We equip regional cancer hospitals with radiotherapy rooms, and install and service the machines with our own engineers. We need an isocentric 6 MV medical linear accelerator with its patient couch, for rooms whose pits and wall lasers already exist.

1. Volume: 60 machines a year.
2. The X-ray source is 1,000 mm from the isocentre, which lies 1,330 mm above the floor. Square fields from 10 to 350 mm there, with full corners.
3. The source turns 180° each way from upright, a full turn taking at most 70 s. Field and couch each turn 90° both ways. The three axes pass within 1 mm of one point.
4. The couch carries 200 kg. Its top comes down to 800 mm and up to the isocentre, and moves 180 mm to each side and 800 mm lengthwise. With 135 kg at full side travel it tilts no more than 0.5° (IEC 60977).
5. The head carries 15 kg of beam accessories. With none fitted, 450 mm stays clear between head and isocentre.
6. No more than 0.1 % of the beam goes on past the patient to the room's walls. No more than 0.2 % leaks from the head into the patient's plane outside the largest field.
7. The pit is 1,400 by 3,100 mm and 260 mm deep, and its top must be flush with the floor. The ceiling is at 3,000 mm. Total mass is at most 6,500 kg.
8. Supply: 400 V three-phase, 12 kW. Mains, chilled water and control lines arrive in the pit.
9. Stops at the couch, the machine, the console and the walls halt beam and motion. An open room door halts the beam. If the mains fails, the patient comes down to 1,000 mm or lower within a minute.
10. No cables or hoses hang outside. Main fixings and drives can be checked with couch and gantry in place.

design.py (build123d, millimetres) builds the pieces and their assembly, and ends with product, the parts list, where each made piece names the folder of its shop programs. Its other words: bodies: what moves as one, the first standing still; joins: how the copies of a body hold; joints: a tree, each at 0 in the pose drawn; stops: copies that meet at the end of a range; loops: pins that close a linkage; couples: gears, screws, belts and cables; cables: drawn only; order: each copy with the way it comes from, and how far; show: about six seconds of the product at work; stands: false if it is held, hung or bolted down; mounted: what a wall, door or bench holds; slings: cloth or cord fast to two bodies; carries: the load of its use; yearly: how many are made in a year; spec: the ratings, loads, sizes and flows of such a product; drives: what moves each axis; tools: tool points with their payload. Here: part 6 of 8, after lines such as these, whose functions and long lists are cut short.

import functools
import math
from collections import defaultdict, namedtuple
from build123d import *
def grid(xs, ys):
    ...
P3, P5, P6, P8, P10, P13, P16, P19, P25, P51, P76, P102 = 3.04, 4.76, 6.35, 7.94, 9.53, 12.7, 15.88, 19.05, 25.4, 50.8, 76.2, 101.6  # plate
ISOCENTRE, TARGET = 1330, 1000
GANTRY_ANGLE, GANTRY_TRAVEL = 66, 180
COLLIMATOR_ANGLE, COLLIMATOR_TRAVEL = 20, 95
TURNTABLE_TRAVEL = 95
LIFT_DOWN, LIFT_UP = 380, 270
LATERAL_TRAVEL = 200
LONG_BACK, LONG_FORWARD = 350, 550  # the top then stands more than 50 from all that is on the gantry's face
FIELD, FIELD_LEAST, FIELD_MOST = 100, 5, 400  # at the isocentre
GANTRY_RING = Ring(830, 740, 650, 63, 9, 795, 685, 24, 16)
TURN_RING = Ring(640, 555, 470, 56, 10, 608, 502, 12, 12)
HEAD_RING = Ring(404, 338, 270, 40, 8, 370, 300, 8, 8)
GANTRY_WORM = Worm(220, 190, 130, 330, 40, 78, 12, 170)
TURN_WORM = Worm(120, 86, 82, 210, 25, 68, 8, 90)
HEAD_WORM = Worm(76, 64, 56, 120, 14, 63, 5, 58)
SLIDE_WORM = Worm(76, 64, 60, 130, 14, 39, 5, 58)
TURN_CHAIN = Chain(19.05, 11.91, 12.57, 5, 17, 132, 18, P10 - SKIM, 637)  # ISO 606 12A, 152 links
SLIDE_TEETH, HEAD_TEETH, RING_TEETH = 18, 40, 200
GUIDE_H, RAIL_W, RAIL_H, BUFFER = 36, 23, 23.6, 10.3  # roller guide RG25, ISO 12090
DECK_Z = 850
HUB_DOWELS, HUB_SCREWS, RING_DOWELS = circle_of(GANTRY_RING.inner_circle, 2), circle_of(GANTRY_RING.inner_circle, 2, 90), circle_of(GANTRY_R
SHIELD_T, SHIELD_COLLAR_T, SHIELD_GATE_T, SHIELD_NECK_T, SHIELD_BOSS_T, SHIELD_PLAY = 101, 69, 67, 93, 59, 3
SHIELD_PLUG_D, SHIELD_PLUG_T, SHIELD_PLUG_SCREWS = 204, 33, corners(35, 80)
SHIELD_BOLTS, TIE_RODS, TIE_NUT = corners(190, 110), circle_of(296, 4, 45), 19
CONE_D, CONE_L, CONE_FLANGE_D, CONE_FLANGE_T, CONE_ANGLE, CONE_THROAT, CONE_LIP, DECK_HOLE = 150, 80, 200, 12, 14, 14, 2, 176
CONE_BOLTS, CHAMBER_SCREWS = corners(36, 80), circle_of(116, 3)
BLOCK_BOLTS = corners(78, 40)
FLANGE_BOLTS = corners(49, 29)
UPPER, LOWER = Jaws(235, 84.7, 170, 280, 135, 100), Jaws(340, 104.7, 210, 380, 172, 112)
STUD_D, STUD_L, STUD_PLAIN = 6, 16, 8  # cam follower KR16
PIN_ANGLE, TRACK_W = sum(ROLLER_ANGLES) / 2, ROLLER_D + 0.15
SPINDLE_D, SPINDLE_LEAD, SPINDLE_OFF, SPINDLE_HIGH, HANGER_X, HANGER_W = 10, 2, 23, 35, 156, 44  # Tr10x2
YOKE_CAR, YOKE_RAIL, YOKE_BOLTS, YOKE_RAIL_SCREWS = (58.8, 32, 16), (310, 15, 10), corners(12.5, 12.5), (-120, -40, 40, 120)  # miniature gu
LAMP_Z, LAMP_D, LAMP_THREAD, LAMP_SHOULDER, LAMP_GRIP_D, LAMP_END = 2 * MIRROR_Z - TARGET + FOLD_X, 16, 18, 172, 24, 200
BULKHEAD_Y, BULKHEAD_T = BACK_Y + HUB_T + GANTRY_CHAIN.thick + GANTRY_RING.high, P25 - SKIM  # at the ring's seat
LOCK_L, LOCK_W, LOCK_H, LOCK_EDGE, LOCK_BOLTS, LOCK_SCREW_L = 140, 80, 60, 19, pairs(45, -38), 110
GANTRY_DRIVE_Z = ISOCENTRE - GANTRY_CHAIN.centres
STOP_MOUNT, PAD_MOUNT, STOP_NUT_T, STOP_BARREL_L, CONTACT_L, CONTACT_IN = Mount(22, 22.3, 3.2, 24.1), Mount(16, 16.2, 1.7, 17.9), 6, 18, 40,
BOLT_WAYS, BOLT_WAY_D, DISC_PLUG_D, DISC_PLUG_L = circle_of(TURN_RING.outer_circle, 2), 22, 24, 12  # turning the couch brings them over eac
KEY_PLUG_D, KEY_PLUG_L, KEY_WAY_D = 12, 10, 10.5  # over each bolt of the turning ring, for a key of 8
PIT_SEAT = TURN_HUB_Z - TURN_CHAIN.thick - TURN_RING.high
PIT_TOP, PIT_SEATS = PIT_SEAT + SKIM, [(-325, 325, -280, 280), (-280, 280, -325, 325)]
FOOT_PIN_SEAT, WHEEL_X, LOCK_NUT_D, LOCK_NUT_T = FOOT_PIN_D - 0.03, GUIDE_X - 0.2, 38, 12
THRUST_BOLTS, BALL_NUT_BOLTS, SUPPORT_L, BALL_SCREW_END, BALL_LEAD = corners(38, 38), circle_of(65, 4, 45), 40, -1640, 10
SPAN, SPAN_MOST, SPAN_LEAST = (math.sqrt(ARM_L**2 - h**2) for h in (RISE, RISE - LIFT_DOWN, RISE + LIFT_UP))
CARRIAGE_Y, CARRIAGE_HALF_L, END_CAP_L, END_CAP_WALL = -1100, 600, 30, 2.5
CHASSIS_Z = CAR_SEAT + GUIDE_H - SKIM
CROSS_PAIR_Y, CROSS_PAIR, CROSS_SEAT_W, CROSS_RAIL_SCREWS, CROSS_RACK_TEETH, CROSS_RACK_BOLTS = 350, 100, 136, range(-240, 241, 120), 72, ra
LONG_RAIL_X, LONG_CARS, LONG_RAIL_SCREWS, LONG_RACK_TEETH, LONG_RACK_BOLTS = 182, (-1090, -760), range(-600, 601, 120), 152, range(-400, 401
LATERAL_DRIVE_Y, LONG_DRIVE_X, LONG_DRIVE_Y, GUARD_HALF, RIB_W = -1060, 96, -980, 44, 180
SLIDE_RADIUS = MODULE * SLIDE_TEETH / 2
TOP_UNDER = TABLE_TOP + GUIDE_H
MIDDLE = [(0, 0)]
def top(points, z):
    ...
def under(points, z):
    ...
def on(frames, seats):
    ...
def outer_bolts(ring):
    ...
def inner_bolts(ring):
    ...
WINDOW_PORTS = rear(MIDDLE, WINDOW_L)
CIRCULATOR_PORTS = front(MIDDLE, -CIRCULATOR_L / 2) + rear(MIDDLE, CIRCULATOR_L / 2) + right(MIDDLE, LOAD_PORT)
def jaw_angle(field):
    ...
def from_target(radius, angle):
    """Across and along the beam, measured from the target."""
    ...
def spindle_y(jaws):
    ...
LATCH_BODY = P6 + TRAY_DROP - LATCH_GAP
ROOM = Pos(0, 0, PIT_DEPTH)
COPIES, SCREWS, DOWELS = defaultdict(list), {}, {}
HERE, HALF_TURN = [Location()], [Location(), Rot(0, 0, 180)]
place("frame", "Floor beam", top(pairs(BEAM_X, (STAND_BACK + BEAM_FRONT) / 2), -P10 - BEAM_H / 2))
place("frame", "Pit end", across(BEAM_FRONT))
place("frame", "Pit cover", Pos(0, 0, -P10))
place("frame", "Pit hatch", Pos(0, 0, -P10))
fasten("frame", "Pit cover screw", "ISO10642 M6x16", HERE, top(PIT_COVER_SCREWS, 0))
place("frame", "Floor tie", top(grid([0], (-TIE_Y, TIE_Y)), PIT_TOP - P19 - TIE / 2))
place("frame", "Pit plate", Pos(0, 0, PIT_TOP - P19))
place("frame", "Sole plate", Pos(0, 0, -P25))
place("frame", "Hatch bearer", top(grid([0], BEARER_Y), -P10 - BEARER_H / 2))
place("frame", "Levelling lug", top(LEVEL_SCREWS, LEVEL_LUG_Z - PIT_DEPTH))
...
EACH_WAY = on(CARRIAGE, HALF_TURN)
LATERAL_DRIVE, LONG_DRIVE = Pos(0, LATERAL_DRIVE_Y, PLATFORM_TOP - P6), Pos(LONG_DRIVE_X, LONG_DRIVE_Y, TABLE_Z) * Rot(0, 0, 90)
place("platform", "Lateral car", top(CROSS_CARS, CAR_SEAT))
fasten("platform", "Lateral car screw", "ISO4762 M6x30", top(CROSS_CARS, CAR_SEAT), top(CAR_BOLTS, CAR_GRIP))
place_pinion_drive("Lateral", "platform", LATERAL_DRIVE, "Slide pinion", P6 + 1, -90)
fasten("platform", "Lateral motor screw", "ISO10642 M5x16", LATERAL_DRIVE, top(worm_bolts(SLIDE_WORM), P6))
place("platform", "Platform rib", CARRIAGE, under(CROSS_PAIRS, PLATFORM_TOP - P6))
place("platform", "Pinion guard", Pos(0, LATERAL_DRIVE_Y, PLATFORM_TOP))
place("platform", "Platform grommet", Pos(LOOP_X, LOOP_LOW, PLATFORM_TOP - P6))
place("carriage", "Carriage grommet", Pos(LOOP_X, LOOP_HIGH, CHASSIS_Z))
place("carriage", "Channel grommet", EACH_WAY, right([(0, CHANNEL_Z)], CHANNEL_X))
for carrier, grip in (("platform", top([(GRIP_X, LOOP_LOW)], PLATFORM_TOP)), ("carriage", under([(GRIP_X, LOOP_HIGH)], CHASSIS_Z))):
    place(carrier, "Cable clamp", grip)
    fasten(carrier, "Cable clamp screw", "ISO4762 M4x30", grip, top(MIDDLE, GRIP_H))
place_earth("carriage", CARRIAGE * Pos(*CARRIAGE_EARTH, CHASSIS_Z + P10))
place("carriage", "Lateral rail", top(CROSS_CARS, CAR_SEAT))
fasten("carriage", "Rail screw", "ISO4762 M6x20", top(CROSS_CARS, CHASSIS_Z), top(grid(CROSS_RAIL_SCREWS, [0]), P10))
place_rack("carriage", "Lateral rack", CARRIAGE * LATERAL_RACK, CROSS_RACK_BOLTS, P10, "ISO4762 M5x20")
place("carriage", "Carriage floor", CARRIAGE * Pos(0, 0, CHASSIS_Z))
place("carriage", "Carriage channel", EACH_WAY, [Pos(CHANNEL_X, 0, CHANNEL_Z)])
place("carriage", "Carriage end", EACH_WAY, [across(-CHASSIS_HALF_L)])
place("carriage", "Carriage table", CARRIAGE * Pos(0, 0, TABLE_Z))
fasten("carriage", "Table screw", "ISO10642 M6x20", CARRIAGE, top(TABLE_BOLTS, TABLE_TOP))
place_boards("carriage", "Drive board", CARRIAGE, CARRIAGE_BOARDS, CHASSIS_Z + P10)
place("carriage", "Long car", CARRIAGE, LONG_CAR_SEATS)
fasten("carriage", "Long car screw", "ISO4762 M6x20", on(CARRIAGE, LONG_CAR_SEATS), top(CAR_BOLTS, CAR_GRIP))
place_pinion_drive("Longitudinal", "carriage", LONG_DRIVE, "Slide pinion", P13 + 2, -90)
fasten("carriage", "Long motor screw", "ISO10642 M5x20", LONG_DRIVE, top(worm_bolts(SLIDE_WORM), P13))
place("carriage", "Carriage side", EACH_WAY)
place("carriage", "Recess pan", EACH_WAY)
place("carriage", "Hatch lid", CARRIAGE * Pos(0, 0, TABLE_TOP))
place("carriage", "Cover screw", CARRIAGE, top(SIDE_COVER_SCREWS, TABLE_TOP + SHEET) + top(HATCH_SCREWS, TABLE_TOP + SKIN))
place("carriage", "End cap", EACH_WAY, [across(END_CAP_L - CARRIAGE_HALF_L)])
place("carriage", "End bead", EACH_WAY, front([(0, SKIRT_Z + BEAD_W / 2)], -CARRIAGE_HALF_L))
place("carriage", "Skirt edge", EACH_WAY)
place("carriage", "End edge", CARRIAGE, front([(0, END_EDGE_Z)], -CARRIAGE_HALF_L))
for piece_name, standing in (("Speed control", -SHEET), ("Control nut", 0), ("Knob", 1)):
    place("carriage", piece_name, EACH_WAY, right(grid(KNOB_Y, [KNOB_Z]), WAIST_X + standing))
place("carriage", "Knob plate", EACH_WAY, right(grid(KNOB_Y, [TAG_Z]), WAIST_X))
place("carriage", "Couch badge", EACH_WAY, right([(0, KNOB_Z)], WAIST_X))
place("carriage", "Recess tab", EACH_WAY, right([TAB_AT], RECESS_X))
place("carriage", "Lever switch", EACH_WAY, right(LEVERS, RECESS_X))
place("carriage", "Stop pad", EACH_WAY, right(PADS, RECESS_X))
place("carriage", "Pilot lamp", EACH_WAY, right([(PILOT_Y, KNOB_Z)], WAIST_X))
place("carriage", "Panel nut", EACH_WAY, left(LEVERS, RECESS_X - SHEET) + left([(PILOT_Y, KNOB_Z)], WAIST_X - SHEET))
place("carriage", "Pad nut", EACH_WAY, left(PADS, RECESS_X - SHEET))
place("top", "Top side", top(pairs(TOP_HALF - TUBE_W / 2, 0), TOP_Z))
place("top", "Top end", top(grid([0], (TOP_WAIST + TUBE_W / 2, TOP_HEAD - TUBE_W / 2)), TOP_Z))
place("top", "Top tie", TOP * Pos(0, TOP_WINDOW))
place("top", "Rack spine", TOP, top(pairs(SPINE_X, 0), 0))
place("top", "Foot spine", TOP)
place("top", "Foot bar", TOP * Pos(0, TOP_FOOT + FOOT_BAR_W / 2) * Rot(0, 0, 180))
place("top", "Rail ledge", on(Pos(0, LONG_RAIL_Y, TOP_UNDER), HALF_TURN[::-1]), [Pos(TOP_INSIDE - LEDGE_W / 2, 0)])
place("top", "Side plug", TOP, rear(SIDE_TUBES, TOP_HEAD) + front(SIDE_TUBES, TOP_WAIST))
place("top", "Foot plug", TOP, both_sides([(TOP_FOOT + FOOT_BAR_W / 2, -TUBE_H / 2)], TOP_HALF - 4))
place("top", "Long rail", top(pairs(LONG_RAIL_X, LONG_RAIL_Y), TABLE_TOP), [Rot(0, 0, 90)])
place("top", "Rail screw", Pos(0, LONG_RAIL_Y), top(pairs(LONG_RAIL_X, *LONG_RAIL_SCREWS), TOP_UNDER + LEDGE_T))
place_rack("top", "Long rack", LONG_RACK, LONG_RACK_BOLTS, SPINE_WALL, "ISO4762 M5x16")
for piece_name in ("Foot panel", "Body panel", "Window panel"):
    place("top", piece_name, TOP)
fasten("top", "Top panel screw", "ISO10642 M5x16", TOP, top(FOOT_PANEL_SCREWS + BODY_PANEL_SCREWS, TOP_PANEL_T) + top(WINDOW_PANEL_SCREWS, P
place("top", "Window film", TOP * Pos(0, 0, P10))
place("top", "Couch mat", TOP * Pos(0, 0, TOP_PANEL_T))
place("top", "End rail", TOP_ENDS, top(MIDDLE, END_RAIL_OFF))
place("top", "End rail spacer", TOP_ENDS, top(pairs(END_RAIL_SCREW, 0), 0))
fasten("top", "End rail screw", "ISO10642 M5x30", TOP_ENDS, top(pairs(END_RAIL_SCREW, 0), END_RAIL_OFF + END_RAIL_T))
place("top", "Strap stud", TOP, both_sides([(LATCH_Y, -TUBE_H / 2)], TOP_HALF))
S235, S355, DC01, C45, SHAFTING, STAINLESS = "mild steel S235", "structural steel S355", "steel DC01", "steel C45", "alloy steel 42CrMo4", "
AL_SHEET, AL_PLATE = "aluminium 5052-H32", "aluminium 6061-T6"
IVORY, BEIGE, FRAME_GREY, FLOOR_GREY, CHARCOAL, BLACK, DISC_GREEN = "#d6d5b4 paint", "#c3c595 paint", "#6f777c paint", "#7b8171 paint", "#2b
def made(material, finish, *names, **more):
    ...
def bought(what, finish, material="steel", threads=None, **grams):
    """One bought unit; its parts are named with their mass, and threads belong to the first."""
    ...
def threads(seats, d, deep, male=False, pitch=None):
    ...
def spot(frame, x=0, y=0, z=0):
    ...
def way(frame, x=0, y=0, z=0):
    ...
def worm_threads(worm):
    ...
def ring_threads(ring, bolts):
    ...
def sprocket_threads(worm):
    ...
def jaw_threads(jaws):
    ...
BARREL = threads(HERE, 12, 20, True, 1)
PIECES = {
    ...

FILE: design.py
    **made(AL_PLATE, FLOOR_GREY, "Pit cover", "Pit hatch"),
    **made(S235, CHARCOAL, "Turntable hub", "Tongue pad", "Lift platform", "Platform rib", "Pinion guard", "Thrust gusset"),
    **made(S355, CHARCOAL, "Base tongue", "Lift tub", "Lift guide", "Thrust plate"),
    **made(S235, FRAME_GREY, "Stand foot", "Stand bulkhead", "Stand wall", "Stand shelf", "Stand tie", "Door post", "Gantry hub", "Trim plate",
           "Upper rib", "Lower rib", "Gantry slide", "Turntable slide", "Draw lug", "Shield base", "Carriage floor", "Carriage channel", "Carriage end"),
    **made(S235, IVORY, "Gantry back", "Gantry web", "Gantry cheek", "Head deck", "Gantry toe", "Housing nose", "Cable bridge", "Housing post", "Chin post", "Panel cleat", "Switch lug",
           "Beam stopper", "Stopper spar", "Stopper knee", "Stopper rim", "Stopper post", "Stopper floor"),
    **made(S355, BEIGE, "Base beam", "Base tie"),
    **made(S355, FRAME_GREY, "Scissor arm", "Inner tie", "Outer tie"),
    **made(S235, BLACK, "Top side", "Top end", "Foot bar", "Foot spine", "Rack spine", "Top tie", "Rail ledge", "Grab handle"),
    **made(S235, DISC_GREEN, "Floor disc"),
    **made(S235, "zinc steel", "Microwave bench", "Tie nut", "Pillar", "Crown plate", "Face plate", "Arm spacer", "Shaft cap", "Brake plate"),
    **made(C45, "blackened steel", "Gantry sprocket", "Turntable sprocket", "Slide pinion", "Collimator pinion", "Lateral rack", "Long rack", "Crosshead",
           "Lock block", "Upper track", "Lower track", "Jaw yoke"),
    **made(SHAFTING, "steel", "Pivot shaft", "Roller shaft", "Centre shaft", "Foot pin"),
    **made(STAINLESS, "stainless steel", "Flattening filter", "Gun ring", "Stack rod", "Tray bail"),
    **made("phosphor bronze", "bronze", "Jaw slip"),
    **made("copper", "copper", "Target block", "Feed cell", "Tube cell", "Anode plate", "Feed guide", "Feed collar", "Cooling pipe", "Water stub", "Gallery plug"),
    **made(DC01, BEIGE, "Right door", "Left door", "Stand back", "Stand panel", "Stand roof"),
    **made(DC01, CHARCOAL, "Plinth", "Duct lid"),
    **made(DC01, IVORY, "Carriage side"),
    **made(DC01, "#a6aa88 paint", "Recess pan"),
    **made(AL_SHEET, IVORY, "Face cover", "Flank cover", "Keel cover", "Gun cap", "Collimator drum", "Recess tab"),
    **made(AL_SHEET, "#46599b paint", "Name strip", "Couch badge"),
    **made(AL_SHEET, BLACK, "Knob plate", "Mirror holder", "Dial bezel"),
    **made(AL_SHEET, "aluminium", "Hatch lid", "Strip end", "Wrap plate", "Wrap wall", "Wrap post", "Wrap drum", "Wrap foot"),
    **made("PA12", "black plastic", "Wrap clamp"),
    **made(AL_PLATE, BLACK, "Window panel"),
    **made(AL_PLATE, CHARCOAL, "Floor rim"),
    **made(AL_PLATE, "#8f946f paint", "Side clamp", "End clamp"),
    **made(AL_PLATE, "aluminium", "Panel carrier", "Spindle hanger", "Tray rail", "Carriage table", "Gun can"),
    **made(AL_PLATE, BEIGE, "Cassette frame", "Cassette stop"),
    **made(AL_PLATE, "#55594c paint", "Cassette rail", "End rail"),
    **made(AL_PLATE, "#b3231b paint", "Accessory tray", "Tray bar"),
    **made("ABS", IVORY, "Hood", "Chin", "End cap", "End bead"),
    **made("ABS", "#b0ac8c paint", "Front panel"),
    **made("acrylic", "#2f3a36 plastic", "Dial"),
    **made("rubber EPDM", "black rubber", "Seam strip", "Panel gasket"),
    **made("fabric", "#a7ac83 plastic", "Bellows side", "Bellows end"),
    **made("PET", "chrome", "Mirror film"),  # cut from aluminised stock
    **made("PET", "clear", "Crosshair film"),
    **made("ABS", "#ecedea plastic", "Foot panel", "Body panel"),
    **made("PET", "#aab595 plastic", "Window film"),
    **made("foam", "#a9d2ee plastic", "Couch mat"),
    **made("FR4", "green", "Drive board", "Interlock board"),
    **bought("four-point slewing ring bearing 650 x 830 x 63, preloaded, with lip seals", "steel", threads=ring_threads(GANTRY_RING, inner_bolts) + threads(top(HUB_SCREWS, GANTRY_RING.high), 12, 18), Gantry_turning_ring=39000),
    **bought("four-point slewing ring bearing 650 x 830 x 63, preloaded, with lip seals", "steel", threads=threads(under(outer_bolts(GANTRY_RING), 0), GANTRY_RING.bolt, GANTRY_RING.high - GANTRY_RING.step), Gantry_fixed_ring=44000),
    **bought("crossed-roller ring bearing 470 x 640 x 56, with lip seals", "steel", threads=ring_threads(TURN_RING, inner_bolts), Turntable_turning_ring=24000, Turntable_fixed_ring=28000),
    **bought("four-point ring bearing 270 x 404 x 40, shielded, with 200 teeth of module 2", "steel", threads=ring_threads(HEAD_RING, outer_bolts), Collimator_geared_ring=8800, Collimator_fixed_ring=7900),
    **bought("DC double worm gear motor 180 V 550 W 300:1, with tachometer, spring brake, two geared multi-turn potentiometers and cam switches", "#3d5a80 paint", threads=worm_threads(GANTRY_WORM), Gantry_gearmotor=52000, Gantry_output_shaft=2400),
    **bought("DC worm gear motor 180 V 150 W 400:1, with spring brake, geared multi-turn potentiometer and cam switches", "#3d5a80 paint", threads=worm_threads(TURN_WORM), Turntable_gearmotor=9500, Turntable_output_shaft=640),
    **bought("DC worm gear motor 24 V 40 W 400:1, self-locking, with geared multi-turn potentiometer and cam switches", "#3d5a80 paint", threads=worm_threads(HEAD_WORM), Collimator_gearmotor=2200, Collimator_output_shaft=100),
    **bought("DC worm gear motor 24 V 60 W 160:1, with clutch, brake and multi-turn potentiometer", "#3d5a80 paint", threads=worm_threads(SLIDE_WORM), Lateral_gearmotor=2600, Lateral_output_shaft=80),
    **bought("DC worm gear motor 24 V 60 W 100:1, with clutch, brake and multi-turn potentiometer", "#3d5a80 paint", threads=worm_threads(SLIDE_WORM), Longitudinal_gearmotor=2600, Longitudinal_output_shaft=80),
    **bought("DC planetary gear motor 180 V 500 W 2000 rpm 30:1, hollow output, with 24 V spring brake, geared multi-turn potentiometer and cam switches", "#3d5a80 paint", Lift_gearmotor=10000, Lift_output_sleeve=380),
    **bought("spring-applied safety brake 24 V 45 W, 70 N m, bore 30 with keyway, with overspeed switch", "blackened steel", Lift_brake=5800, Brake_hub=590),
    **bought("DC worm gear motor 24 V 15 W 50:1, hollow output, with geared multi-turn potentiometer and cam switches", "#3d5a80 paint", Jaw_gearmotor=450, Jaw_output_sleeve=30),
    **bought("sprocket 16A, 18 teeth, bore 40 with keyway", "blackened steel", threads=sprocket_threads(GANTRY_WORM), Gantry_drive_sprocket=2200),
    **bought("sprocket 12A, 18 teeth, bore 25 with keyway", "blackened steel", threads=sprocket_threads(TURN_WORM), Turntable_drive_sprocket=1200),
    **bought("roller chain ISO 606 16A with connecting link", "steel", Gantry_chain=9200),
    **bought("roller chain ISO 606 12A with connecting link", "steel", Turntable_chain=4400),
    **bought("ball screw 32 x 10, 6.35 balls, static rating 95 kN, with flanged nut and safety nut", "steel", threads=threads(top(MIDDLE, P19), 25, P19 - 2, True, 1.5), Ball_screw=4000, Ball_nut=1000),
    **bought("heavy ball screw support bearing, flanged, bore 25, three sealed 60 degree rows 25 x 62 x 15 (DFD), limiting axial load 81 kN, dynamic rating 46 kN", "blackened steel", Support_housing=2800, Support_sleeve=360),
    **bought("self-locking bearing nut M25 x 1.5", "blackened steel", threads=threads(top(MIDDLE, LOCK_NUT_T), 25, LOCK_NUT_T, pitch=1.5), Bearing_nut=55),
    **bought("flanged plain bush ISO 3547 30 x 34 x 16, steel lined with PTFE, dry running", "steel", Arm_bush=31),
    **bought("lead screw Tr10x2, right and left hand, with two bronze nuts", "steel", Jaw_spindle=180),
    **bought("lead screw Tr10x2, right and left hand, with two bronze nuts", "bronze", "phosphor bronze", Spindle_nut=36),
    **bought("linear roller guide RGW25HC, rail 535 tapped from below, with end buffers and one car", "steel", threads=threads(top(grid(CROSS_RAIL_SCREWS, [0]), GUIDE_H), 6, 12), Lateral_rail=1700, Lateral_car=910),
    **bought("linear roller guide RGW25HC, rail 1365 tapped from below, with end buffers and two cars", "steel", threads=threads(top(grid(LONG_RAIL_SCREWS, [0]), GUIDE_H), 6, 12), Long_rail=4300, Long_car=910),

    **bought("miniature linear guide MGN15H, rail 310 tapped from below, with two cars", "steel", threads=threads(under(grid(YOKE_RAIL_SCREWS, [0]), 0), 4, 8.5), Yoke_rail=330),
    **bought("miniature linear guide MGN15H, rail 310 tapped from below, with two cars", "steel", threads=threads(top(YOKE_BOLTS, YOKE_CAR[2]), 3, 4.5), Yoke_car=92),
    **bought("flanged sintered bronze bush 8 x 12 x 11", "bronze", "sintered bronze", Spindle_bush=6),
    **bought("cam follower KR16, sealed, stud M6", "steel", threads=threads(top(MIDDLE, -STUD_PLAIN), STUD_D, STUD_L - STUD_PLAIN, True), Cam_follower=19),
    **bought("track roller LR204, 20 x 52 x 14, sealed", "steel", Track_roller=150),
    **bought("shim ring DIN 988 8 x 14, 0.1 to 1 thick as measured", "steel", Spindle_shim=0.4),
    **bought("laminated brass shim 80 x 20 x 0.6, peelable in leaves of 0.05", "brass", "brass", Slip_shim=4),
    **bought("washer DIN 7349 M12", "zinc steel", Slide_washer=27),
    **bought("washer DIN 9021 M5", "zinc steel", Rack_washer=1.5),
    **bought("toothed washer DIN 6798 A M5", "zinc steel", Earth_washer=0.3),
    **bought("washer DIN 9021 M8", "zinc steel", Shaft_washer=6),
    **bought("spacer 3.2 x 6 x 8", "white plastic", "PA6", Board_spacer=0.2),
    **bought("spacer 5.5 x 14 x 14", "aluminium", "aluminium", End_rail_spacer=5),
    **bought("spacer 5.3 x 10 x 4", "zinc steel", Cap_sleeve=1.8),
    **bought("spacer 6.6 x 14 x 14, steel", "zinc steel", Wrap_spacer=13),
    **bought("rubber edge grommet for a 110 hole", "black rubber", "rubber", Grommet=22),
    **bought("rubber grommet for a 50 hole, groove 6.4", "black rubber", "rubber", Platform_grommet=9),
    **bought("rubber grommet for a 50 hole, groove 9.5", "black rubber", "rubber", Carriage_grommet=11),
    **bought("rubber grommet for a 25 hole, groove 6.4", "black rubber", "rubber", Channel_grommet=4),
    **bought("split twin cable clamp for 12 and 7", "black plastic", "PA6", Cable_clamp=14),
    **bought("rubber-lined P-clip DIN 3016 for 12, band 12", "zinc steel", Cable_clip=8),
    **bought("spacer 5.5 x 10 x 30", "aluminium", "aluminium", Clip_spacer=4.5),
    **bought("earth ring terminal M6, tinned, toothed", "zinc steel", "copper", Earth_lug=3),
    **bought("tube plug 80 x 80", "black plastic", "LDPE", Base_plug=32),
    **bought("tube plug 76.2 x 38.1", "black plastic", "LDPE", Side_plug=16),
    **bought("tube plug 76.2 x 25.4", "black plastic", "LDPE", Foot_plug=12),
    **bought("screw plug DIN 906 M24 x 1.5", DISC_GREEN, threads=threads(HERE, DISC_PLUG_D, DISC_PLUG_L, True, 1.5), Disc_plug=36),
    **bought("screw plug DIN 906 M12 x 1.5", "blackened steel", threads=threads(HERE, KEY_PLUG_D, KEY_PLUG_L, True, 1.5), Key_plug=7),
    **bought("oil-filled pulse transformer 45 kV 110 A, with screened plug-in bushings", "#8a9094 paint", Pulse_tank=110000),
    **bought("water cooler 230 V 370 W: reservoir, pump, heat exchanger, flow switch and thermostat", "stainless steel", Water_cooler=55000),
    **bought("thyratron line modulator 400 V 8 kW with discharge switch; a separate 230 V standby input feeds its heater and ion pump supplies, dose and frequency control, and two fans", "#8a9094 paint", Modulator=160000),
    **bought("mains distribution unit 400 V 15 kVA, with breakers, two pairs of contactors with mirror contacts, and 180 V and 24 V power supplies", "#8a9094 paint", Mains_unit=70000),
    **bought("DC servo amplifier 180 V 5 A, 10 A peak, with shunt regulator and 100 W braking resistor, 24 V brake output and an enable input for each direction", "#30363a paint", "aluminium", Servo_amplifier=1900),
    **bought("safety relay 24 V, two channels, force-guided contacts 6 A, with cross-fault detection, feedback loop and monitored reset", "#d9c21f plastic", "PA6", Safety_relay=360),
    **bought("standby battery unit 24 V 5 Ah, sealed lead-acid, with charger, fuse, 180 V 250 W converter, braking resistor and changeover contactor", "#30363a paint", "aluminium", Lowering_battery=5200),
    **bought("plunger safety switch M12, two positive-opening contacts, 24 V 1 A", "steel", threads=threads(HERE, 12, 10, True, 1), Cover_switch=45),
    **bought("push button switch, one make contact, 24 V 1 A", "#2f5fb0 plastic", "PA6", BARREL, Reset_button=12),
    **bought("push button switch, one make contact, 24 V 1 A", "black plastic", "PA6", BARREL, Lowering_button=12),
    **bought("inclinometer sensor 360 degrees, 5 V, to 0.1 degree", "#30363a paint", "aluminium", Tilt_sensor=110),
    **bought("emergency stop switch, mushroom 40, for a 22.3 hole, with two break contacts, 24 V 3 A", "#c0281e plastic", "PA6", threads(HERE, STOP_MOUNT.barrel, 10, True, 1), Stop_button=35, Contact_block=30),
    **bought("ring nut M22 x 1", "black plastic", "PA6", threads(top(MIDDLE, STOP_NUT_T), STOP_MOUNT.barrel, STOP_NUT_T, pitch=1), Stop_button_nut=2),
    **bought("stop switch with a 30 x 48 pad, for a 16.2 hole, two break contacts in its barrel, 24 V 3 A", "black plastic", "PA6", threads(HERE, PAD_MOUNT.barrel, 20, True, 1), Stop_pad=35),
    **bought("three-way lever switch, two poles, 24 V 3 A", "aluminium", "aluminium", BARREL, Lever_switch=45),
    **bought("pressure-sensitive safety edge ISO 13856-2, angle profile, 1120 long, break contact, 24 V 0.1 A", "black rubber", "rubber", Skirt_edge=330),
    **bought("pressure-sensitive safety edge ISO 13856-2, 25 x 18, 510 long, break contact, 24 V 0.1 A", "#c9c8a8 plastic", "rubber", End_edge=170),
    **bought("pilot lamp 24 V 0.5 W", "#e6e3d2 plastic", "PC", BARREL, Pilot_lamp=8),
    **bought("potentiometer 5k, bush M10 x 0.75, knurled shaft 6", "steel", threads=threads(top(MIDDLE, 9), 10, 9, True, 0.75), Speed_control=40),
    **bought("fluted push-on knob 58 with skirt", "#26292b plastic", "ABS", Knob=45),
    **bought("position readout 24 V 5 W, four LED displays", "black plastic", "ABS", Readout=700),
    **bought("laser back pointer with its own cells", IVORY, "aluminium", Back_pointer=350),
    **bought("field lamp 24 V 50 W, halogen, prefocused in a screw-in wand", "black paint", "aluminium", threads(top(MIDDLE, LAMP_SHOULDER), LAMP_THREAD, 10, True, 1), Field_lamp=110),
    **bought("kinematic optical mount M18 x 1 with three locking knobs", "black paint", "aluminium", threads(top(MIDDLE, LAMP_SHOULDER), LAMP_THREAD, 10, pitch=1), Lamp_mount=90),
    **bought("front-surface mirror on a 45 degree mount", "chrome", "aluminium", Fold_mirror=30),
    **bought("optical rangefinder 24 V 20 W", "black paint", "aluminium", Rangefinder=150),
    **bought("sealed transmission ion chamber, 130 across", "#d9a520 paint", "aluminium", Monitor_chamber=220),
    # The shop works neither tungsten nor lead: a sinter works and a lead foundry supply these to drawing.
    **bought("tungsten heavy alloy block, ASTM B777 class 3, ground and tapped", "#55585a paint", "tungsten", jaw_threads(UPPER), Upper_jaw=20700),
    **bought("tungsten heavy alloy slab, ASTM B777 class 3, ground and tapped", "#55585a paint", "tungsten", jaw_threads(LOWER), Lower_jaw=31600),
    **bought("tungsten heavy alloy primary collimator, ASTM B777 class 3", "#55585a paint", "tungsten",
             threads(top(BLOCK_BOLTS, CONE_FLANGE_T), 6, CONE_FLANGE_T) + threads(under(CHAMBER_SCREWS, -CONE_L), 4, 10), Primary_cone=30600),
    **bought("lead shielding ring 500, 4 % antimony, with steel sleeves cast in, painted", FRAME_GREY, "lead", Shield_collar=128000),
    **bought("lead shielding ring 450, 4 % antimony, with steel sleeves cast in, painted", FRAME_GREY, "lead", Shield_gate=98000),
    **bought("lead shielding ring 346, 4 % antimony, with steel sleeves and threaded inserts cast in, painted", FRAME_GREY, "lead", threads(top(SHIELD_PLUG_SCREWS, SHIELD_NECK_T + SHIELD_BOSS_T), 6, 16), Shield_neck=92000),
    **bought("tungsten heavy alloy disc 204 x 33, ASTM B777 class 3, drilled", "#55585a paint", "tungsten", Shield_plug=19300),
    **bought("cast lead shielding disc 916 x 160, tapered, EN 12659", "#5d6166 paint", "lead", Stopper_lead=1105000),
    **bought("tungsten X-ray target 12.5 x 2, copper backed", "steel", "copper", Target_button=2.4),
    **bought("diode electron gun 25 kV on a weld flange", "stainless steel", STAINLESS, Electron_gun=180),
    **bought("two-part silicone potting compound, 20 kV a mm, degassed", "#b5533c plastic", "silicone", Gun_potting=75),
    **bought("ion pump 2 l/s with magnet", "stainless steel", STAINLESS, Ion_pump=750),
    **bought("brazing hose tail for 12 tube, barb 13, with hose clip", "brass", "brass", Hose_tail=28),
    **bought("copper pinch-off tube 20 x 2.5 with brazing flange, annealed, for pumping out", "copper", "copper", Exhaust_tube=68),
    **bought("alumina pillbox window WR-284, with a brazing socket on its vacuum side", "copper", "copper", threads(on(WINDOW_PORTS, top(FLANGE_BOLTS, 0)), 6, P10), RF_window=2300),
    **bought("ferrite circulator WR-284 3 MW, with coupler and arc detector", "#b8b29a paint", "aluminium", threads(on(CIRCULATOR_PORTS, top(FLANGE_BOLTS, 0)), 6, P10), Circulator=12000),
    **bought("flexible waveguide WR-284, 300 long, pressure tight", "black paint", "brass", Flexible_guide=2200),
    **bought("flange gasket WR-284", "black rubber", "silicone", Flange_gasket=2),
    **bought("water load WR-284 3 MW", "copper", "copper", Water_load=2500),
    **bought("tunable magnetron 2998 MHz 2.6 MW, water cooled, with magnet and tuner motor", "#8c2f26 paint", Magnetron=24000),
    **bought("SF6 gas bottle with regulator and pressure switch", "#3f7a4f paint", Gas_bottle=2200),
    **bought("strap stud M5, stainless", "stainless steel", STAINLESS, threads(HERE, 5, 8, True), Strap_stud=34),
    **bought("index plunger GN 817 M10 x 1, hardened pin 5 x 8, spring loaded, with rest position and lock nut", "blackened steel", threads=threads(HERE, 10, LATCH_BODY, True, 1), Index_plunger=30),
    **bought("plunger microswitch 24 V 1 A, flanged", "black plastic", "PA6", Latch_switch=9),
    **bought("inductive proximity sensor M12 x 1, 24 V, NPN open collector, range 4 on all metals, with lock nut", "steel", threads=threads(HERE, 12, P6 + 2, True, 1), Tray_sensor=22),
    **bought("spacer 5.5 x 14 x 14, steel", "zinc steel", Tray_stop=14),
    **bought("flat-head brass stud M5, head 20", "brass", "brass", threads(HERE, 5, 10, True), Tray_stud=12),
    **bought("dog point screw DIN 561 M20 x 110, class 10.9", "blackened steel", threads=threads(HERE, 20, LOCK_SCREW_L - 13, True), Lock_screw=310),
    "Panel nut": {"bought": "ISO4035 M12x1"},
    "Pad nut": {"bought": "ISO4035 M16x1"},
    "Control nut": {"bought": "ISO4035 M10x0.75"},
    "Lock screw nut": {"bought": "ISO4035 M20"},
    "Wrap clamp nut": {"bought": "ISO7040 M5"},
    **{name: {"bought": f"ISO2338 {d}x{long}"} for name, (d, long) in DOWELS.items()},
    **{name: {"bought": size} for name, size in SCREWS.items()},
    **{name: {"bought": SCREWS[name], "finish": IVORY} for name in ("Cover screw", "Shell screw", "Drum screw", "Cassette screw")},
}

# ================================================================ joins
def each(name, body=None):
    return [f"{name}-{k}" for k, (carrier, _) in enumerate(COPIES[name], 1) if body in (None, carrier)]


def listed(*items):
    """Copies from their names, from lists of them, or from the name of a piece."""
    return [copy for item in items for copy in (item if isinstance(item, list) else each(item) if item in COPIES else [item])]


def joined(how, first, *others):
    return [[a, b, how] for a in listed(first) for b in listed(*others)]


def paired(how, first, second):
    """Joins in order; where there are more of the first, they are shared out evenly."""
    first, second = listed(first), listed(second)
    return [[a, second[k * len(second) // len(first)], how] for k, a in enumerate(first)]


CELL_STACK = listed("Target block", "Tube cell-1", "Feed cell", each("Tube cell")[1:], "Anode plate")
JOINS = [
    # MAG fillet welds
    *joined("weld", "Floor beam", "Floor tie", "Pit plate", "Sole plate", "Pit end", "Hatch bearer"), *joined("weld", "Pit plate", "Rim post", "Draw lug-2"),
    *paired("weld", "Levelling lug", "Floor beam"),
    *joined("weld", "Stand wall", "Stand foot", "Stand bulkhead", "Stand shelf", "Stand tie", "Upper rib", "Lower rib"),
    *joined("weld", "Stand bulkhead", "Stand foot", "Stand shelf", "Upper rib", "Lower rib", "Door post", "Draw lug-1"),
    *joined("weld", "Gantry cheek", "Gantry back", "Gantry web", "Head deck", "Gantry toe", "Cable bridge"), *joined("weld", "Gantry back", "Head deck", "Gantry toe", "Switch lug"),
    *joined("weld", "Gantry toe", "Gantry web", "Housing nose", "Housing post"), *joined("weld", "Head deck", "Chin post", "Panel cleat"), *joined("weld", "Housing nose", "Grab handle"),
    *joined("weld", "Beam stopper", "Stopper rim", "Stopper spar", "Stopper post"), *paired("weld", "Stopper rim", each("Stopper spar")[::-1]),
    *joined("weld", "Beam stopper", "Stopper knee"), *paired("weld", "Stopper knee", each("Stopper spar")[::-1]), *paired("weld", "Stopper knee", "Stopper rim"),
    *joined("weld", "Base beam", "Base tongue", "Base tie", "Lift tub"), *joined("weld", "Lift tub", each("Lift guide", "turntable"), "Thrust plate", "Thrust gusset"),
    *joined("weld", "Thrust plate", "Thrust gusset"), *joined("weld", "Lift platform", each("Lift guide", "platform"), "Platform rib", "Pinion guard"),
    *joined("weld", "Platform rib", each("Lift guide", "platform")),
    *paired("weld", "Scissor arm", listed("Inner tie", "Outer tie")),
    *joined("weld", "Carriage channel", "Carriage floor", "Carriage end"),
    *joined("weld", "Top side", "Top end", "Top tie"), *paired("weld", "Rail ledge", "Top side"), *joined("weld", "Rack spine", "Top end-1", "Top tie"),
    *joined("weld", "Foot spine", "Top end-1", "Foot bar"),
    # TIG welds
    *paired("weld", "Recess pan", "Carriage side"), *joined("weld", "Electron gun", "Gun ring"),
    *joined("weld", "Wrap plate-1", "Wrap wall", "Wrap post"), *joined("weld", "Wrap drum", "Wrap foot"),  # the wall from outside only, so that the band meets no bead
    # brazed in a hydrogen furnace: the stack with 35 % gold, and then, once it is tuned and matched, the feed with 50 % gold
    *paired("braze", CELL_STACK[:-1], CELL_STACK[1:]), *joined("braze", "Target block", "Target button", "Gallery plug", "Water stub"),
    *joined("braze", listed("Stack rod", "Cooling pipe"), CELL_STACK[:-1]), *joined("braze", "Anode plate", "Gun ring"),
    *joined("braze", "Feed collar", CELL_STACK[1:4], "Feed guide"), *joined("braze", "Feed guide", "RF window", "Exhaust tube"),
    # silver brazed by hand after the furnace, the pump under argon and without its magnet
    *joined("solder", "Ion pump", "Feed guide"), *paired("solder", "Hose tail", "Water stub"),
    # pressed, bonded and sewn
    *joined("press", listed("Support sleeve", "Brake hub"), "Ball screw"), *joined("press", "Ring dowel", "Stand bulkhead"), *joined("press", "Hub dowel", "Gantry hub"), *joined("press", "Head dowel", "Head deck"),
    *joined("press", "Cone dowel", "Shield base"), *joined("press", "Crown dowel", "Crown plate"), *joined("press", "Collar dowel", "Feed cell"),
    *paired("press", "Arm bush", "Scissor arm"), *joined("press", "Crosshead", "Foot pin"),
    *paired("press", "Drive pin", listed("Upper jaw", "Lower jaw")), *paired("press", "Spindle nut", "Jaw yoke"), *paired("press", "Spindle bush", "Spindle hanger"),
    *paired("press", "Knob", "Speed control"), *paired("press", "Base plug", 2 * each("Base beam")), *paired("press", "Side plug", 2 * each("Top side")), *joined("press", "Foot bar", "Foot plug"),
    *joined("glue", "Panel carrier", "Front panel", "Panel gasket"), *joined("glue", listed("Name strip", "Strip end"), "Front panel"), *joined("glue", "Chin", "Seam strip"),
    *joined("glue", "Mirror film", "Mirror holder"), *joined("glue", "Crosshair film", "Face plate"), *joined("glue", "Couch mat", "Body panel"), *joined("glue", "Stopper lead", "Beam stopper"),
    *paired("glue", "Slip shim", listed("Upper jaw", "Lower jaw")), *paired("glue", "Jaw slip", "Slip shim"),
    *joined("glue", "Window film", "Window panel"), *paired("glue", "Recess tab", "Recess pan"), *paired("glue", "End bead", "End cap"),
    *paired("sew", each("Bellows side")[::2], each("Bellows side")[1::2]),
    *paired("glue", "Knob plate", "Carriage side"), *paired("glue", "Couch badge", "Carriage side"), *paired("glue", "End cap", "Carriage end"),
    *paired("glue", "Skirt edge", "Recess pan"), *joined("glue", "End edge", "End cap-1"),
]


# ================================================================ joints
def joint(name, kind, carrier, at, axis, travel=None, moves=None):
    return {"name": name, "type": kind, "on": carrier, "moves": moves or name, "at": spot(ROOM, *at), "axis": list(axis), **({"range": list(travel)} if travel else {})}


X, Y, Z, NX, NY, NZ = [1, 0, 0], [0, 1, 0], [0, 0, 1], [-1, 0, 0], [0, -1, 0], [0, 0, -1]
OUT, IN, SIDE, OTHER_SIDE = way(GANTRY, z=1), way(GANTRY, z=-1), way(GANTRY, x=1), way(GANTRY, x=-1)
# Cam followers and track rollers turn in their own bearings, and the chains run; all are drawn still on the body that carries them
# Each range is the axis's own, and each motion runs only while its control and an enable bar are held. The zone relay keeps the lowered couch off beam stopper and head;
# as on any isocentric machine, the head can still meet a couch that is turned or run aside, which the operator proves by a dry run.
JOINTS = [
    joint("gantry", "hinge", "frame", (0, BULKHEAD_Y - GANTRY_RING.high / 2, ISOCENTRE), Y, (-GANTRY_TRAVEL - GANTRY_ANGLE, GANTRY_TRAVEL - GANTRY_ANGLE)),
    joint("collimator", "hinge", "gantry", spot(GANTRY, z=DECK_Z - HEAD_RING.high / 2), OUT, (-COLLIMATOR_TRAVEL - COLLIMATOR_ANGLE, COLLIMATOR_TRAVEL - COLLIMATOR_ANGLE)),
    joint("turntable", "hinge", "frame", (0, 0, PIT_SEAT + TURN_RING.high / 2), Z, (-TURNTABLE_TRAVEL, TURNTABLE_TRAVEL)),
    joint("lift", "slide", "turntable", (0, *PLATFORM_EYE), Z, (-LIFT_DOWN, LIFT_UP), "platform"),
    joint("lateral", "slide", "platform", (0, CARRIAGE_Y, CHASSIS_Z), X, (-LATERAL_TRAVEL, LATERAL_TRAVEL), "carriage"),
    joint("longitudinal", "slide", "carriage", (0, LONG_DRIVE_Y, TOP_UNDER), Y, (-LONG_BACK, LONG_FORWARD), "top"),
    joint("gantry drive", "hinge", "frame", (0, BULKHEAD_Y, GANTRY_DRIVE_Z), Y),
    joint("collimator drive", "hinge", "gantry", spot(HEAD_DRIVE), OUT),
    joint("turntable drive", "hinge", "frame", (0, TURN_CHAIN.centres, PIT_TOP), Z),
    joint("lateral drive", "hinge", "platform", spot(LATERAL_DRIVE), Z),
    joint("longitudinal drive", "hinge", "carriage", spot(LONG_DRIVE), Z),
    joint("outer arms", "hinge", "turntable", (0, *BASE_EYE), NX),
    joint("inner arms", "hinge", "platform", (0, *PLATFORM_EYE), X),
    joint("lift foot", "slide", "turntable", (0, *FOOT_EYE), Y, (SPAN - SPAN_MOST, SPAN - SPAN_LEAST)),
    joint("lift screw", "hinge", "turntable", spot(THRUST), Y),
]
LOOPS = [
    {"between": ["outer arms", "inner arms"], "at": spot(ROOM, 0, *CENTRE_EYE), "axis": X},
    {"between": ["lift foot", "inner arms"], "at": spot(ROOM, 0, *FOOT_EYE), "axis": X},
    {"between": ["platform", "outer arms"], "at": spot(ROOM, 0, *SLIDER_EYE), "axis": X, "type": "slot", "along": Y},
]
COUPLES = [
    {"follows": "gantry drive", "drive": "gantry", "between": ["Gantry drive sprocket-1", "Gantry sprocket-1"], "belt": "Gantry chain-1"},
    {"follows": "turntable drive", "drive": "turntable", "between": ["Turntable drive sprocket-1", "Turntable sprocket-1"], "belt": "Turntable chain-1"},
    {"follows": "collimator drive", "drive": "collimator", "ratio": -RING_TEETH / HEAD_TEETH, "between": ["Collimator pinion-1", "Collimator geared ring-1"]},
    {"follows": "lateral drive", "drive": "lateral", "ratio": math.degrees(1 / SLIDE_RADIUS), "between": ["Slide pinion-1", "Lateral rack-1"]},
    {"follows": "longitudinal drive", "drive": "longitudinal", "ratio": math.degrees(1 / SLIDE_RADIUS), "between": ["Slide pinion-2", "Long rack-1"]},
    {"follows": "lift screw", "drive": "lift foot", "ratio": -360 / BALL_LEAD, "between": ["Ball screw-1", "Ball nut-1"], "unit": True},
]
STOPS = [
    *({"joint": "lift", "at": end, "between": ["Track roller-3", "Lift guide-1"]} for end in (-LIFT_DOWN, LIFT_UP)),
    *({"joint": "lateral", "at": end, "between": ["Lateral rail-1", "Lateral car-1"]} for end in (-LATERAL_TRAVEL, LATERAL_TRAVEL)),
    {"joint": "longitudinal", "at": -LONG_BACK, "between": ["Long rail-1", "Long car-2"]},
    {"joint": "longitudinal", "at": LONG_FORWARD, "between": ["Long rail-1", "Long car-1"]},
]
DRIVES = [
    # 2.9 N m x 300 x 6 at 40 %
    {"joint": "gantry", "by": ["Gantry gearmotor-1", "Gantry output shaft-1"], "rated": 2000, "peak": 3500, "speed": 6, "brake": True},
    # 0.19 N m x 400 x 5 at 25 %; the worm locks itself
    {"joint": "collimator", "by": ["Collimator gearmotor-1", "Collimator output shaft-1"], "rated": 80, "peak": 130, "speed": 6, "brake": False},
    # 0.95 N m x 400 x 7.3, held to what the worm box bears
    {"joint": "turntable", "by": ["Turntable gearmotor-1", "Turntable output shaft-1"], "rated": 450, "peak": 800, "speed": 3, "brake": True},
    # 2.4 N m x 30 on a lead of 10 at 85 % pulls 38 kN; the scissors pass on 0.16 of it at their lowest, 6.2 kN against 5.1 kN of weight and patient
    # the speed is the controller's limit in the lowest third; the motor gives 16 as drawn and 7 at the top
    {"joint": "lift", "by": ["Lift gearmotor-1", "Lift output sleeve-1"], "rated": 5500, "peak": 8000, "speed": 25, "brake": True},
    # 0.19 N m x 160 or 100 at 35 %, on a radius of 18, held by the clutch
    {"joint": "lateral", "by": ["Lateral gearmotor-1", "Lateral output shaft-1"], "rated": 300, "peak": 500, "speed": 30, "brake": True},
    {"joint": "longitudinal", "by": ["Longitudinal gearmotor-1", "Longitudinal output shaft-1"], "rated": 300, "peak": 500, "speed": 50, "brake": True},
]


def add_jaw_joints(k, name, jaws, frame, foot, plate, standing):
    pair, spindle = name.lower(), spindle_frame(jaws, frame, foot, standing)
    travel = [nut_x(jaws, field) - nut_x(jaws, FIELD) for field in (FIELD_LEAST, FIELD_MOST)]
    JOINTS.append(joint(f"{pair} spindle", "hinge", "collimator", spot(spindle), way(frame, x=1)))
    for letter, side, slide in (("a", 1, f"{pair} jaws"), ("b", -1, f"{pair} nut b")):
        x, z = from_target(jaws.arc, side * (jaw_angle(FIELD) + PIN_ANGLE))
        JOINTS.append(joint(slide, "slide", "collimator", spot(spindle, x=standing * x), way(frame, x=side), travel, f"{pair} nut {letter}"))
        JOINTS.append(joint(f"{pair} jaw {letter}", "hinge", "collimator", spot(frame), way(frame, y=-side)))
        LOOPS.append({"between": [f"{pair} nut {letter}", f"{pair} jaw {letter}"], "at": spot(ROOM * frame, x, spindle_y(jaws), z), "axis": way(frame, y=1), "type": "slot", "along": OUT})
    COUPLES.append({"follows": f"{pair} spindle", "drive": f"{pair} jaws", "ratio": -360 / SPINDLE_LEAD, "between": [f"Jaw spindle-{k}", f"Spindle nut-{2 * k - 1}"], "unit": True})
    COUPLES.append({"follows": f"{pair} nut b", "drive": f"{pair} spindle", "ratio": -SPINDLE_LEAD / 360, "between": [f"Spindle nut-{2 * k}", f"Jaw spindle-{k}"], "unit": True, "left": True})
    STOPS.extend({"joint": f"{pair} jaws", "at": end, "between": [roller, f"{name} track-2"]} for end, roller in zip(travel, each("Cam follower", f"{pair} jaw a")))
    # 0.045 N m x 50 at 40 %, on a lead of 2 at 30 %, for both jaws together; worm and screw lock themselves
    DRIVES.append({"joint": f"{pair} jaws", "by": [f"Jaw gearmotor-{k}", f"Jaw output sleeve-{k}"], "rated": 500, "peak": 800, "speed": 2.1, "brake": False})


for number, jaw_pair in enumerate(JAW_PAIRS, 1):
    add_jaw_joints(number, *jaw_pair)


# ================================================================ order of assembly
def seat_of(copy):
    name, _, k = copy.rpartition("-")
    return COPIES[name][int(k) - 1][1]


def first(*items):
    return [{"put": listed(*items)}]


def put(side, travel, *items):
    return [{"put": listed(*items), "from": side, "travel": travel}]


def one_by_one(side, travel, *items):
    return [step for copy in listed(*items) for step in put(side, travel, copy)]


def led(item, *moves):
    return [{"put": listed(item), "path": [[v * far for v in side] for side, far in moves]}]


def driven(*items, travel=None, then=()):
    """Screws and other pieces that go in along their own z, those of one direction together."""
    steps = []
    for item in items:
        sides = defaultdict(list)
        for copy in listed(item):
            sides[tuple(way(seat_of(copy), z=1))].append(copy)
        for side, copies in sides.items():
            far = travel or int(SCREWS[copies[0].rpartition("-")[0]].rpartition("x")[2]) + 15
            steps += led(copies, (side, far), *then) if then else put(list(side), far, copies)
    return steps


def earthed(body):
    return driven(each("Earth lug", body), each("Earth screw", body), travel=200)


def clipped(body):
    return driven(each("Cable clip", body), travel=60) + driven(each("Clip screw", body))


def shelved(*items, aside=0):
    """In from the back of the stand, and down onto the shelf."""
    return [step for item in items for step in led(item, (Z, 30), *([(X, aside)] if aside else []), (Y, 800))]


def slide_steps(k):
    return driven(each("Slide washer")[4 * k - 4:4 * k], travel=150) + driven(f"Draw bolt-{k}", each("Slide bolt")[4 * k - 4:4 * k])


def group(name, *steps):
    return [{"group": name, "steps": sum(steps, [])}]


def jaw_steps(k, name, jaws, frame, foot, plate, standing):
    """The groups of a jaw pair, and the steps that put them on their plate."""
    pair, drive_side, spindle = name.lower(), way(frame, y=1), spindle_frame(jaws, frame, foot, standing)
    motor_end, far_end, groups = way(spindle, x=1), way(spindle, x=-1), []
    for n, letter in ((2 * k - 1, "a"), (2 * k, "b")):
        body = f"{pair} jaw {letter}"
        groups += group(body, first(each(f"{name} jaw", body)), driven(each("Slip shim", body), each("Jaw slip", body), each("Cam follower", body), f"Drive pin-{n}", travel=30))
        groups += group(f"{pair} yoke {letter}", first(f"Jaw yoke-{n}"), put(motor_end, 40, f"Spindle nut-{n}"))
        groups += group(f"{pair} hanger {letter}", first(f"Spindle hanger-{n}"), driven(f"Spindle bush-{n}", travel=20))
    groups += group(f"{pair} spindle", first(f"Jaw spindle-{k}"), put(way(frame, x=1), 150, f"@{pair} yoke a"), put(way(frame, x=-1), 150, f"@{pair} yoke b"),
                    driven(each("Spindle shim", f"{pair} spindle"), travel=50),
                    put(motor_end, 50, f"@{pair} hanger a"), put(far_end, 30, f"@{pair} hanger b"), put(motor_end, 40, f"Jaw gearmotor-{k}", f"Jaw output sleeve-{k}"),
                    driven(each("Jaw motor screw")[4 * k - 4:4 * k]))
    return groups, [*put(way(frame, z=standing), 60, f"{name} track-1"), *one_by_one(drive_side, 400, f"@{pair} jaw a", f"@{pair} jaw b", f"{name} track-2"),
                    *put(drive_side, 400, f"Yoke rail-{k}", each("Yoke car")[2 * k - 2:2 * k]), *driven(f"{name} rail screw"), *put(drive_side, 400, f"@{pair} spindle"),
                    *driven(f"{name} frame screw"), *driven(each("Yoke screw")[8 * k - 8:8 * k], travel=120)]


def side_cover_steps(k):
    half = lambda name: (copies := each(name, "carriage"))[(k - 1) * len(copies) // 2:k * len(copies) // 2]
    inward = way(EACH_WAY[k - 1], x=-1)
    return group(f"side cover {k}", first(f"Carriage side-{k}"), put(inward, 80, f"Recess pan-{k}"), put(NZ, 30, f"Skirt edge-{k}"), put(inward, 60, half("Speed control")),
                 driven(*map(half, ("Control nut", "Knob", "Knob plate", "Couch badge", "Recess tab", "Lever switch", "Stop pad", "Pilot lamp", "Panel nut", "Pad nut")), travel=50))


(UPPER_GROUPS, UPPER_STEPS), (LOWER_GROUPS, LOWER_STEPS) = (jaw_steps(number, *jaw_pair) for number, jaw_pair in enumerate(JAW_PAIRS, 1))
ORDER = sum([
    # floor frame
    first("Floor beam"), put(Z, 300, "Floor tie"), put(Z, 200, "Pit plate"), put(Z, 150, "Sole plate"), put(Z, 150, "Rim post", "Draw lug-2", "Hatch bearer"), put(NY, 50, "Pit end"),
    put(Z, 300, "Levelling lug"), driven("Levelling screw"),
    # stand
    group("stand", first("Stand foot"), put(Z, 100, "Stand bulkhead"), put(X, 100, "Stand wall-1"), put(NX, 100, "Stand wall-2"), put(Y, 800, "Stand shelf"),
          put(Y, 800, "Upper rib", "Lower rib"), put(Z, 100, "Stand tie"), put(NY, 120, "Door post", "Draw lug-1")),
    put(Z, 100, "@stand"), driven("Stand jack", "Stand bolt"),
    put(NY, 150, "Ring dowel"), put(NY, 150, "Gantry fixed ring", "Gantry turning ring"),
    driven("Gantry ring bolt", travel=350, then=[(NZ, 40), (Y, 600)]), put(NY, 100, "Lock block"), driven("Lock bolt"),
    group("lock screw", first("Lock screw"), put(NY, 120, "Lock screw nut")), led("@lock screw", (Y, 100), (X, 150), (Y, 800)),
    put(NY, 100, "Gantry slide"), slide_steps(1), put(Y, 900, "Gantry gearmotor", "Gantry output shaft"), driven("Gantry motor bolt"), put(NY, 100, "Gantry drive sprocket"), driven("Sprocket set screw-1"),
    driven(each("Cover switch", "frame")[::3], travel=30, then=[(NY, 100)]), driven([s for k, s in enumerate(each("Cover switch", "frame")) if k % 3], travel=30, then=[(Y, 800)]),
    shelved(each("Board spacer", "frame"), "Interlock board", "Safety relay"), driven(each("Control box screw", "frame")[:-4], travel=130, then=[(Y, 800)]),
    shelved("Lowering battery", aside=220), driven(each("Control box screw", "frame")[-4:], travel=180, then=[(X, 220), (Y, 800)]),
    shelved("Servo amplifier"), driven(each("Board screw", "frame"), "Amplifier screw"), earthed("frame"),
    # gantry frame and counterweight
    group("gantry frame", first("Gantry back"), put(NY, 100, "Gantry toe"), put(NY, 100, "Head deck"), put(SIDE, 300, "Gantry cheek-1"), put(OTHER_SIDE, 300, "Gantry cheek-2"),
          put(NY, 1300, "Cable bridge"), put(NY, 1200, "Gantry web"), put(NY, 100, "Housing nose"), put(NY, 100, "Grab handle"),
          put(OUT, 100, "Housing post"), put(IN, 100, "Chin post"), put(OUT, 100, "Panel cleat"), put(SIDE, 200, "Switch lug")),
    group("wrap drum", first("Wrap foot"), put(Y, 50, "Wrap drum")),
    group("gantry", first("@gantry frame"), put(Y, 400, "Grommet"), led("Readout", (Y, 30), (OUT, 180), (Y, 600)), driven("Readout screw", travel=30, then=[(OUT, 180), (Y, 600)]),
          put(Y, 400, "@wrap drum"), driven("Wrap foot screw", travel=720)),
    group("hub", first("Gantry hub"), put(Y, 130, "Hub dowel"), put(Y, 60, "Gantry sprocket")),
    put(NY, 100, "@hub"), driven("Hub screw"), [{"put": ["Gantry chain-1"], "in_place": "wound"}], put(NY, 450, "@gantry"), driven("Gantry hub bolt"),
    # cable wrap: the band is laid and clamped from behind, before the large units fill the stand
    group("trough", first("Wrap plate-1"), put(Y, 50, "Wrap wall", "Wrap post")),
    put(Y, 800, "Wrap spacer"), put(Y, 800, "@trough"), driven("Wrap bolt", travel=800), put(Y, 800, "Wrap clamp"), driven("Wrap clamp screw", "Wrap clamp nut", travel=45, then=[(Y, 800)]),
    put(Y, 800, "Wrap plate-2"), driven("Wrap plate screw", travel=800),
    put(Y, 500, "Pulse tank", "Water cooler", "Modulator", "Mains unit"), driven(each("Unit bolt", "frame")),
    group("stopper case", first("Beam stopper"), put(IN, 200, "Stopper spar", "Stopper post"), one_by_one(IN, 200, "Stopper knee", "Stopper rim")),
    group("stopper", first("@stopper case"), one_by_one(IN, 200, "Stopper lead", "Stopper floor"), driven("Stopper screw")),
    put(IN, 200, "@stopper"), driven("Stopper bolt", travel=160, then=[(NY, 1500)]),
    *(led(plate, (OUT, 130), (NY, 1700)) for plate in each("Trim plate")), driven("Trim bolt", travel=170, then=[(NY, 1700)]),
    # head
    put(OUT, 300, "Collimator gearmotor", "Collimator output shaft"), driven("Collimator motor bolt"), put(IN, 100, "Collimator pinion"), driven("Pinion set screw-1"),
    group("front panel", first("Panel carrier"), put(NY, 50, "Front panel"), put(NY, 80, "Panel gasket"), put(NY, 50, "Name strip", "Strip end")),
    put(NY, 100, "@front panel"), driven("Carrier screw"),
    put(OUT, 400, "Head dowel"), put(OUT, 400, "Shield base"), driven("Shield bolt", travel=150), put(OUT, 400, "Cone dowel"), put(OUT, 400, "Primary cone"), driven("Cone bolt"), put(OUT, 300, "Shield collar"),
    group("brazed stack", first("Target block"), put(IN, 30, "Target button"), driven("Gallery plug", "Water stub", "Stack rod", travel=30), one_by_one(OUT, 280, CELL_STACK[1:], "Gun ring"), put(OUT, 300, "Cooling pipe")),
    group("brazed tube", first("@brazed stack"), put(Y, 260, "Collar dowel"), one_by_one(Y, 260, "Feed collar", "Feed guide", "RF window"), put(IN, 80, "Exhaust tube")),
    # the gun is potted once the tube has been pumped out, baked and pinched off
    group("tube", first("@brazed tube"), put(OUT, 40, "Electron gun"), put(OUT, 40, "Ion pump"), put(Y, 220, "Hose tail"), put(OUT, 40, "Gun can"), driven("Can screw"),
          [{"put": ["Gun potting-1"], "in_place": "poured"}]),
    put(OUT, 400, "@tube"), driven("Tube bolt"), one_by_one(OUT, 400, "Shield gate", "Shield neck", "Shield plug"), driven("Shield plug screw", "Tie rod"), put(OUT, 120, "Tie nut"),
    one_by_one(IN, 200, "Flattening filter", "Monitor chamber"), driven("Chamber screw"),
    # microwave line
    put(OUT, 400, "Microwave bench", "Gas bottle", "Tilt sensor"), driven(each("Unit bolt", "gantry"), each("Control box screw", "gantry")),
    driven(each("Cover switch", "gantry"), travel=20, then=[(OUT, 300)]),
    driven(each("Board spacer", "gantry"), each("Drive board", "gantry"), travel=400), driven(each("Board screw", "gantry")), earthed("gantry"),
    group("circulator", first("Circulator"), driven(each("Flange gasket")[1:], travel=30)), driven("Flange gasket-1", travel=30),
    one_by_one(OUT, 300, "@circulator", "Flexible guide", "Water load", "Magnetron"), driven("Flange screw", travel=22, then=[(OUT, 300)]), driven("Microwave bolt"),
    # column covers and dial
    put(OTHER_SIDE, 1200, "Face cover"), put(IN, 100, "Keel cover"), put(SIDE, 200, "Flank cover-1"), put(OTHER_SIDE, 200, "Flank cover-2"),
    driven(each("Earth washer", "gantry")[:-len(TIE_RODS)], travel=20), driven(each("Cover screw", "gantry")),
    group("dial", first("Dial"), driven("Pilot lamp-1", each("Panel nut", "gantry"), travel=40)),
    one_by_one(NY, 1250, "@dial", "Dial bezel"), driven("Dial screw"),
    put(OUT, 200, "Cassette frame", "Cassette rail", "Cassette stop", "Back pointer"), driven("Cassette screw", "Cassette rail screw"),
    # collimator
    put(IN, 150, "Collimator fixed ring", "Collimator geared ring"), driven("Collimator ring bolt"),
    UPPER_GROUPS, LOWER_GROUPS, group("mirror", first("Mirror holder"), driven("Mirror film", travel=60)),
    group("upper collimator", first("Crown plate"), UPPER_STEPS, put(IN, 150, "Pillar"), driven(each("Pillar screw")[:4]), put(OUT, 80, "@mirror"),
          put(OUT, 80, "Fold mirror", "Crown dowel"), put(IN, 150, "Lamp mount"), driven("Optics screw", "Lamp mount screw")),
    group("lower collimator", first("Face plate"), put(OUT, 20, "Crosshair film"), LOWER_STEPS, put(way(COLLIMATOR, y=1), 150, "Rangefinder"), driven("Rangefinder screw"),
          put(OUT, 150, "Latch switch", "Tray sensor"), driven("Latch switch screw")),
    put(IN, 200, "@upper collimator"), driven("Crown bolt", travel=290), put(IN, 200, "@lower collimator"), driven(each("Pillar screw")[4:]),
    put(IN, 200, "Collimator drum"), driven("Drum screw"), put(IN, 50, "Tray rail", "Tray stop"), driven("Tray rail screw", "Tray stop screw"),
    driven("Field lamp", travel=300),
    # head shells
    led("Chin", (IN, 170), (NY, 5), (IN, 280)), put(SIDE, 200, "Seam strip-1"), put(OTHER_SIDE, 200, "Seam strip-2"), put(OUT, 420, "Hood"), put(OUT, 100, "Cap sleeve"), put(OUT, 100, "Gun cap"),
    driven(each("Earth washer", "gantry")[-len(TIE_RODS):], travel=100), driven("Shell screw"),
    group("tray", first("Accessory tray"), put(IN, 30, "Tray bar", "Tray bail"), driven("Tray screw"), driven("Tray stud", travel=30)),
    put(way(COLLIMATOR, y=-1), 450, "@tray"), driven("Index plunger", travel=80),
    # stand covers
    put(X, 700, "Right door"), put(NX, 700, "Left door"), put(Y, 100, "Stand back"), put(NY, 480, "Plinth-1"), put(Y, 480, "Plinth-2"),
    *(group(f"stand panel {k}", first(f"Stand panel-{k}"), driven([f"{job} button-{k}" for job in ("Stop", "Reset", "Lowering")], each("Panel nut")[2 * k - 2:2 * k],
                                                                  f"Stop button nut-{k}", f"Contact block-{k}", travel=40)) for k in (1, 2)),
    put(X, 100, "@stand panel 1"), put(NX, 100, "@stand panel 2"), put(Z, 100, "Stand roof"), driven(each("Earth washer", "frame"), travel=20), driven(each("Cover screw", "frame")),
    # turntable
    put(Z, 200, "Turntable fixed ring", "Turntable turning ring"), driven("Turntable ring bolt"),
    group("turntable drive", first("Turntable gearmotor", "Turntable output shaft"), put(Z, 100, "Turntable slide"), driven("Turntable motor bolt"),
          put(Z, 100, "Turntable drive sprocket"), driven("Sprocket set screw-2")),
    put(Z, 260, "@turntable drive"), slide_steps(2), put(Z, 150, "Turntable sprocket"), [{"put": ["Turntable chain-1"], "in_place": "wound"}],
    put(Z, 150, "Turntable hub"), driven("Turntable hub bolt"), put(Z, 50, "Floor rim", "Floor disc"), put(Z, 60, "Pit cover", "Pit hatch"), driven("Rim screw", "Disc screw", "Pit cover screw"),
    driven("Disc plug", "Tongue pad", travel=30),
    # couch base and lift
    group("couch base", first("Base tongue"), put(NX, 100, "Base beam-1"), put(X, 100, "Base beam-2"), put(Z, 120, "Base tie"), put(Z, 50, "Lift tub"),
          put(Z, 150, each("Lift guide", "turntable")), put(Z, 150, "Thrust plate"), put(Z, 150, "Thrust gusset"), driven("Base plug", travel=30)),
    put(Z, 100, "@couch base"), driven("Tongue bolt"), driven("Key plug", travel=30), put(Z, 200, "Duct lid"), driven(each("Cover screw", "turntable")), earthed("turntable"),
    group("lift screw", first("Ball screw", "Ball nut"), put(Y, 550, "Crosshead"), driven("Ball nut screw"), put(Y, 200, "Lift brake", "Brake hub"),
          put(Y, 150, "Brake plate"), driven("Brake screw"), put(Y, 120, "Support housing", "Support sleeve"), put(Y, 80, "Bearing nut")),
    put(Z, 200, "@lift screw"), led(listed("Lift gearmotor", "Lift output sleeve"), (Y, 45), (Z, 200)),
    *(driven(each("Thrust bolt")[k:k + 2], travel=95, then=[(side, 17), (Z, 200)]) for k, side in ((0, NX), (2, X))),
    *(group(arms, first(tie), put(X, 50, each("Scissor arm", arms)[0]), put(NX, 50, each("Scissor arm", arms)[1]), driven(each("Arm bush", arms), travel=30))
      for arms, tie in (("inner arms", "Inner tie"), ("outer arms", "Outer tie"))),
    group("inner frame", first("@inner arms"), clipped("inner arms")), put(Z, 200, "@inner frame"), put(Z, 150, each("Arm spacer", "lift foot")), put(X, 200, "Foot pin-1"), put(NX, 200, "Foot pin-2"),
    put(Z, 650, "@outer arms"), put(X, 520, "Pivot shaft-1"), put(X, 520, "Centre shaft"),
    *(led(item, (NX, 60), (Z, 110), (X, 600)) for item in ("Clip spacer", each("Cable clip", "outer arms"), "Long clip screw")),
    group("platform", first("Lift platform"), put(NZ, 150, each("Lift guide", "platform")), put(NZ, 150, "Platform rib"), put(Z, 50, "Pinion guard"),
          put(Z, 30, "Platform grommet", "Cable clamp-1"), driven("Cable clamp screw-1"), clipped("platform"), put(NZ, 180, "Lateral gearmotor", "Lateral output shaft"), driven("Lateral motor screw"),
          put(Z, 60, "Slide pinion-1"), driven("Pinion set screw-2")),
    put(Z, 150, "@platform"), put(NZ, 120, each("Arm spacer", "platform")), put(X, 520, "Pivot shaft-2", "Roller shaft"),
    driven("Track roller", "Shaft washer", "Shaft cap", travel=90), driven("Shaft screw"),
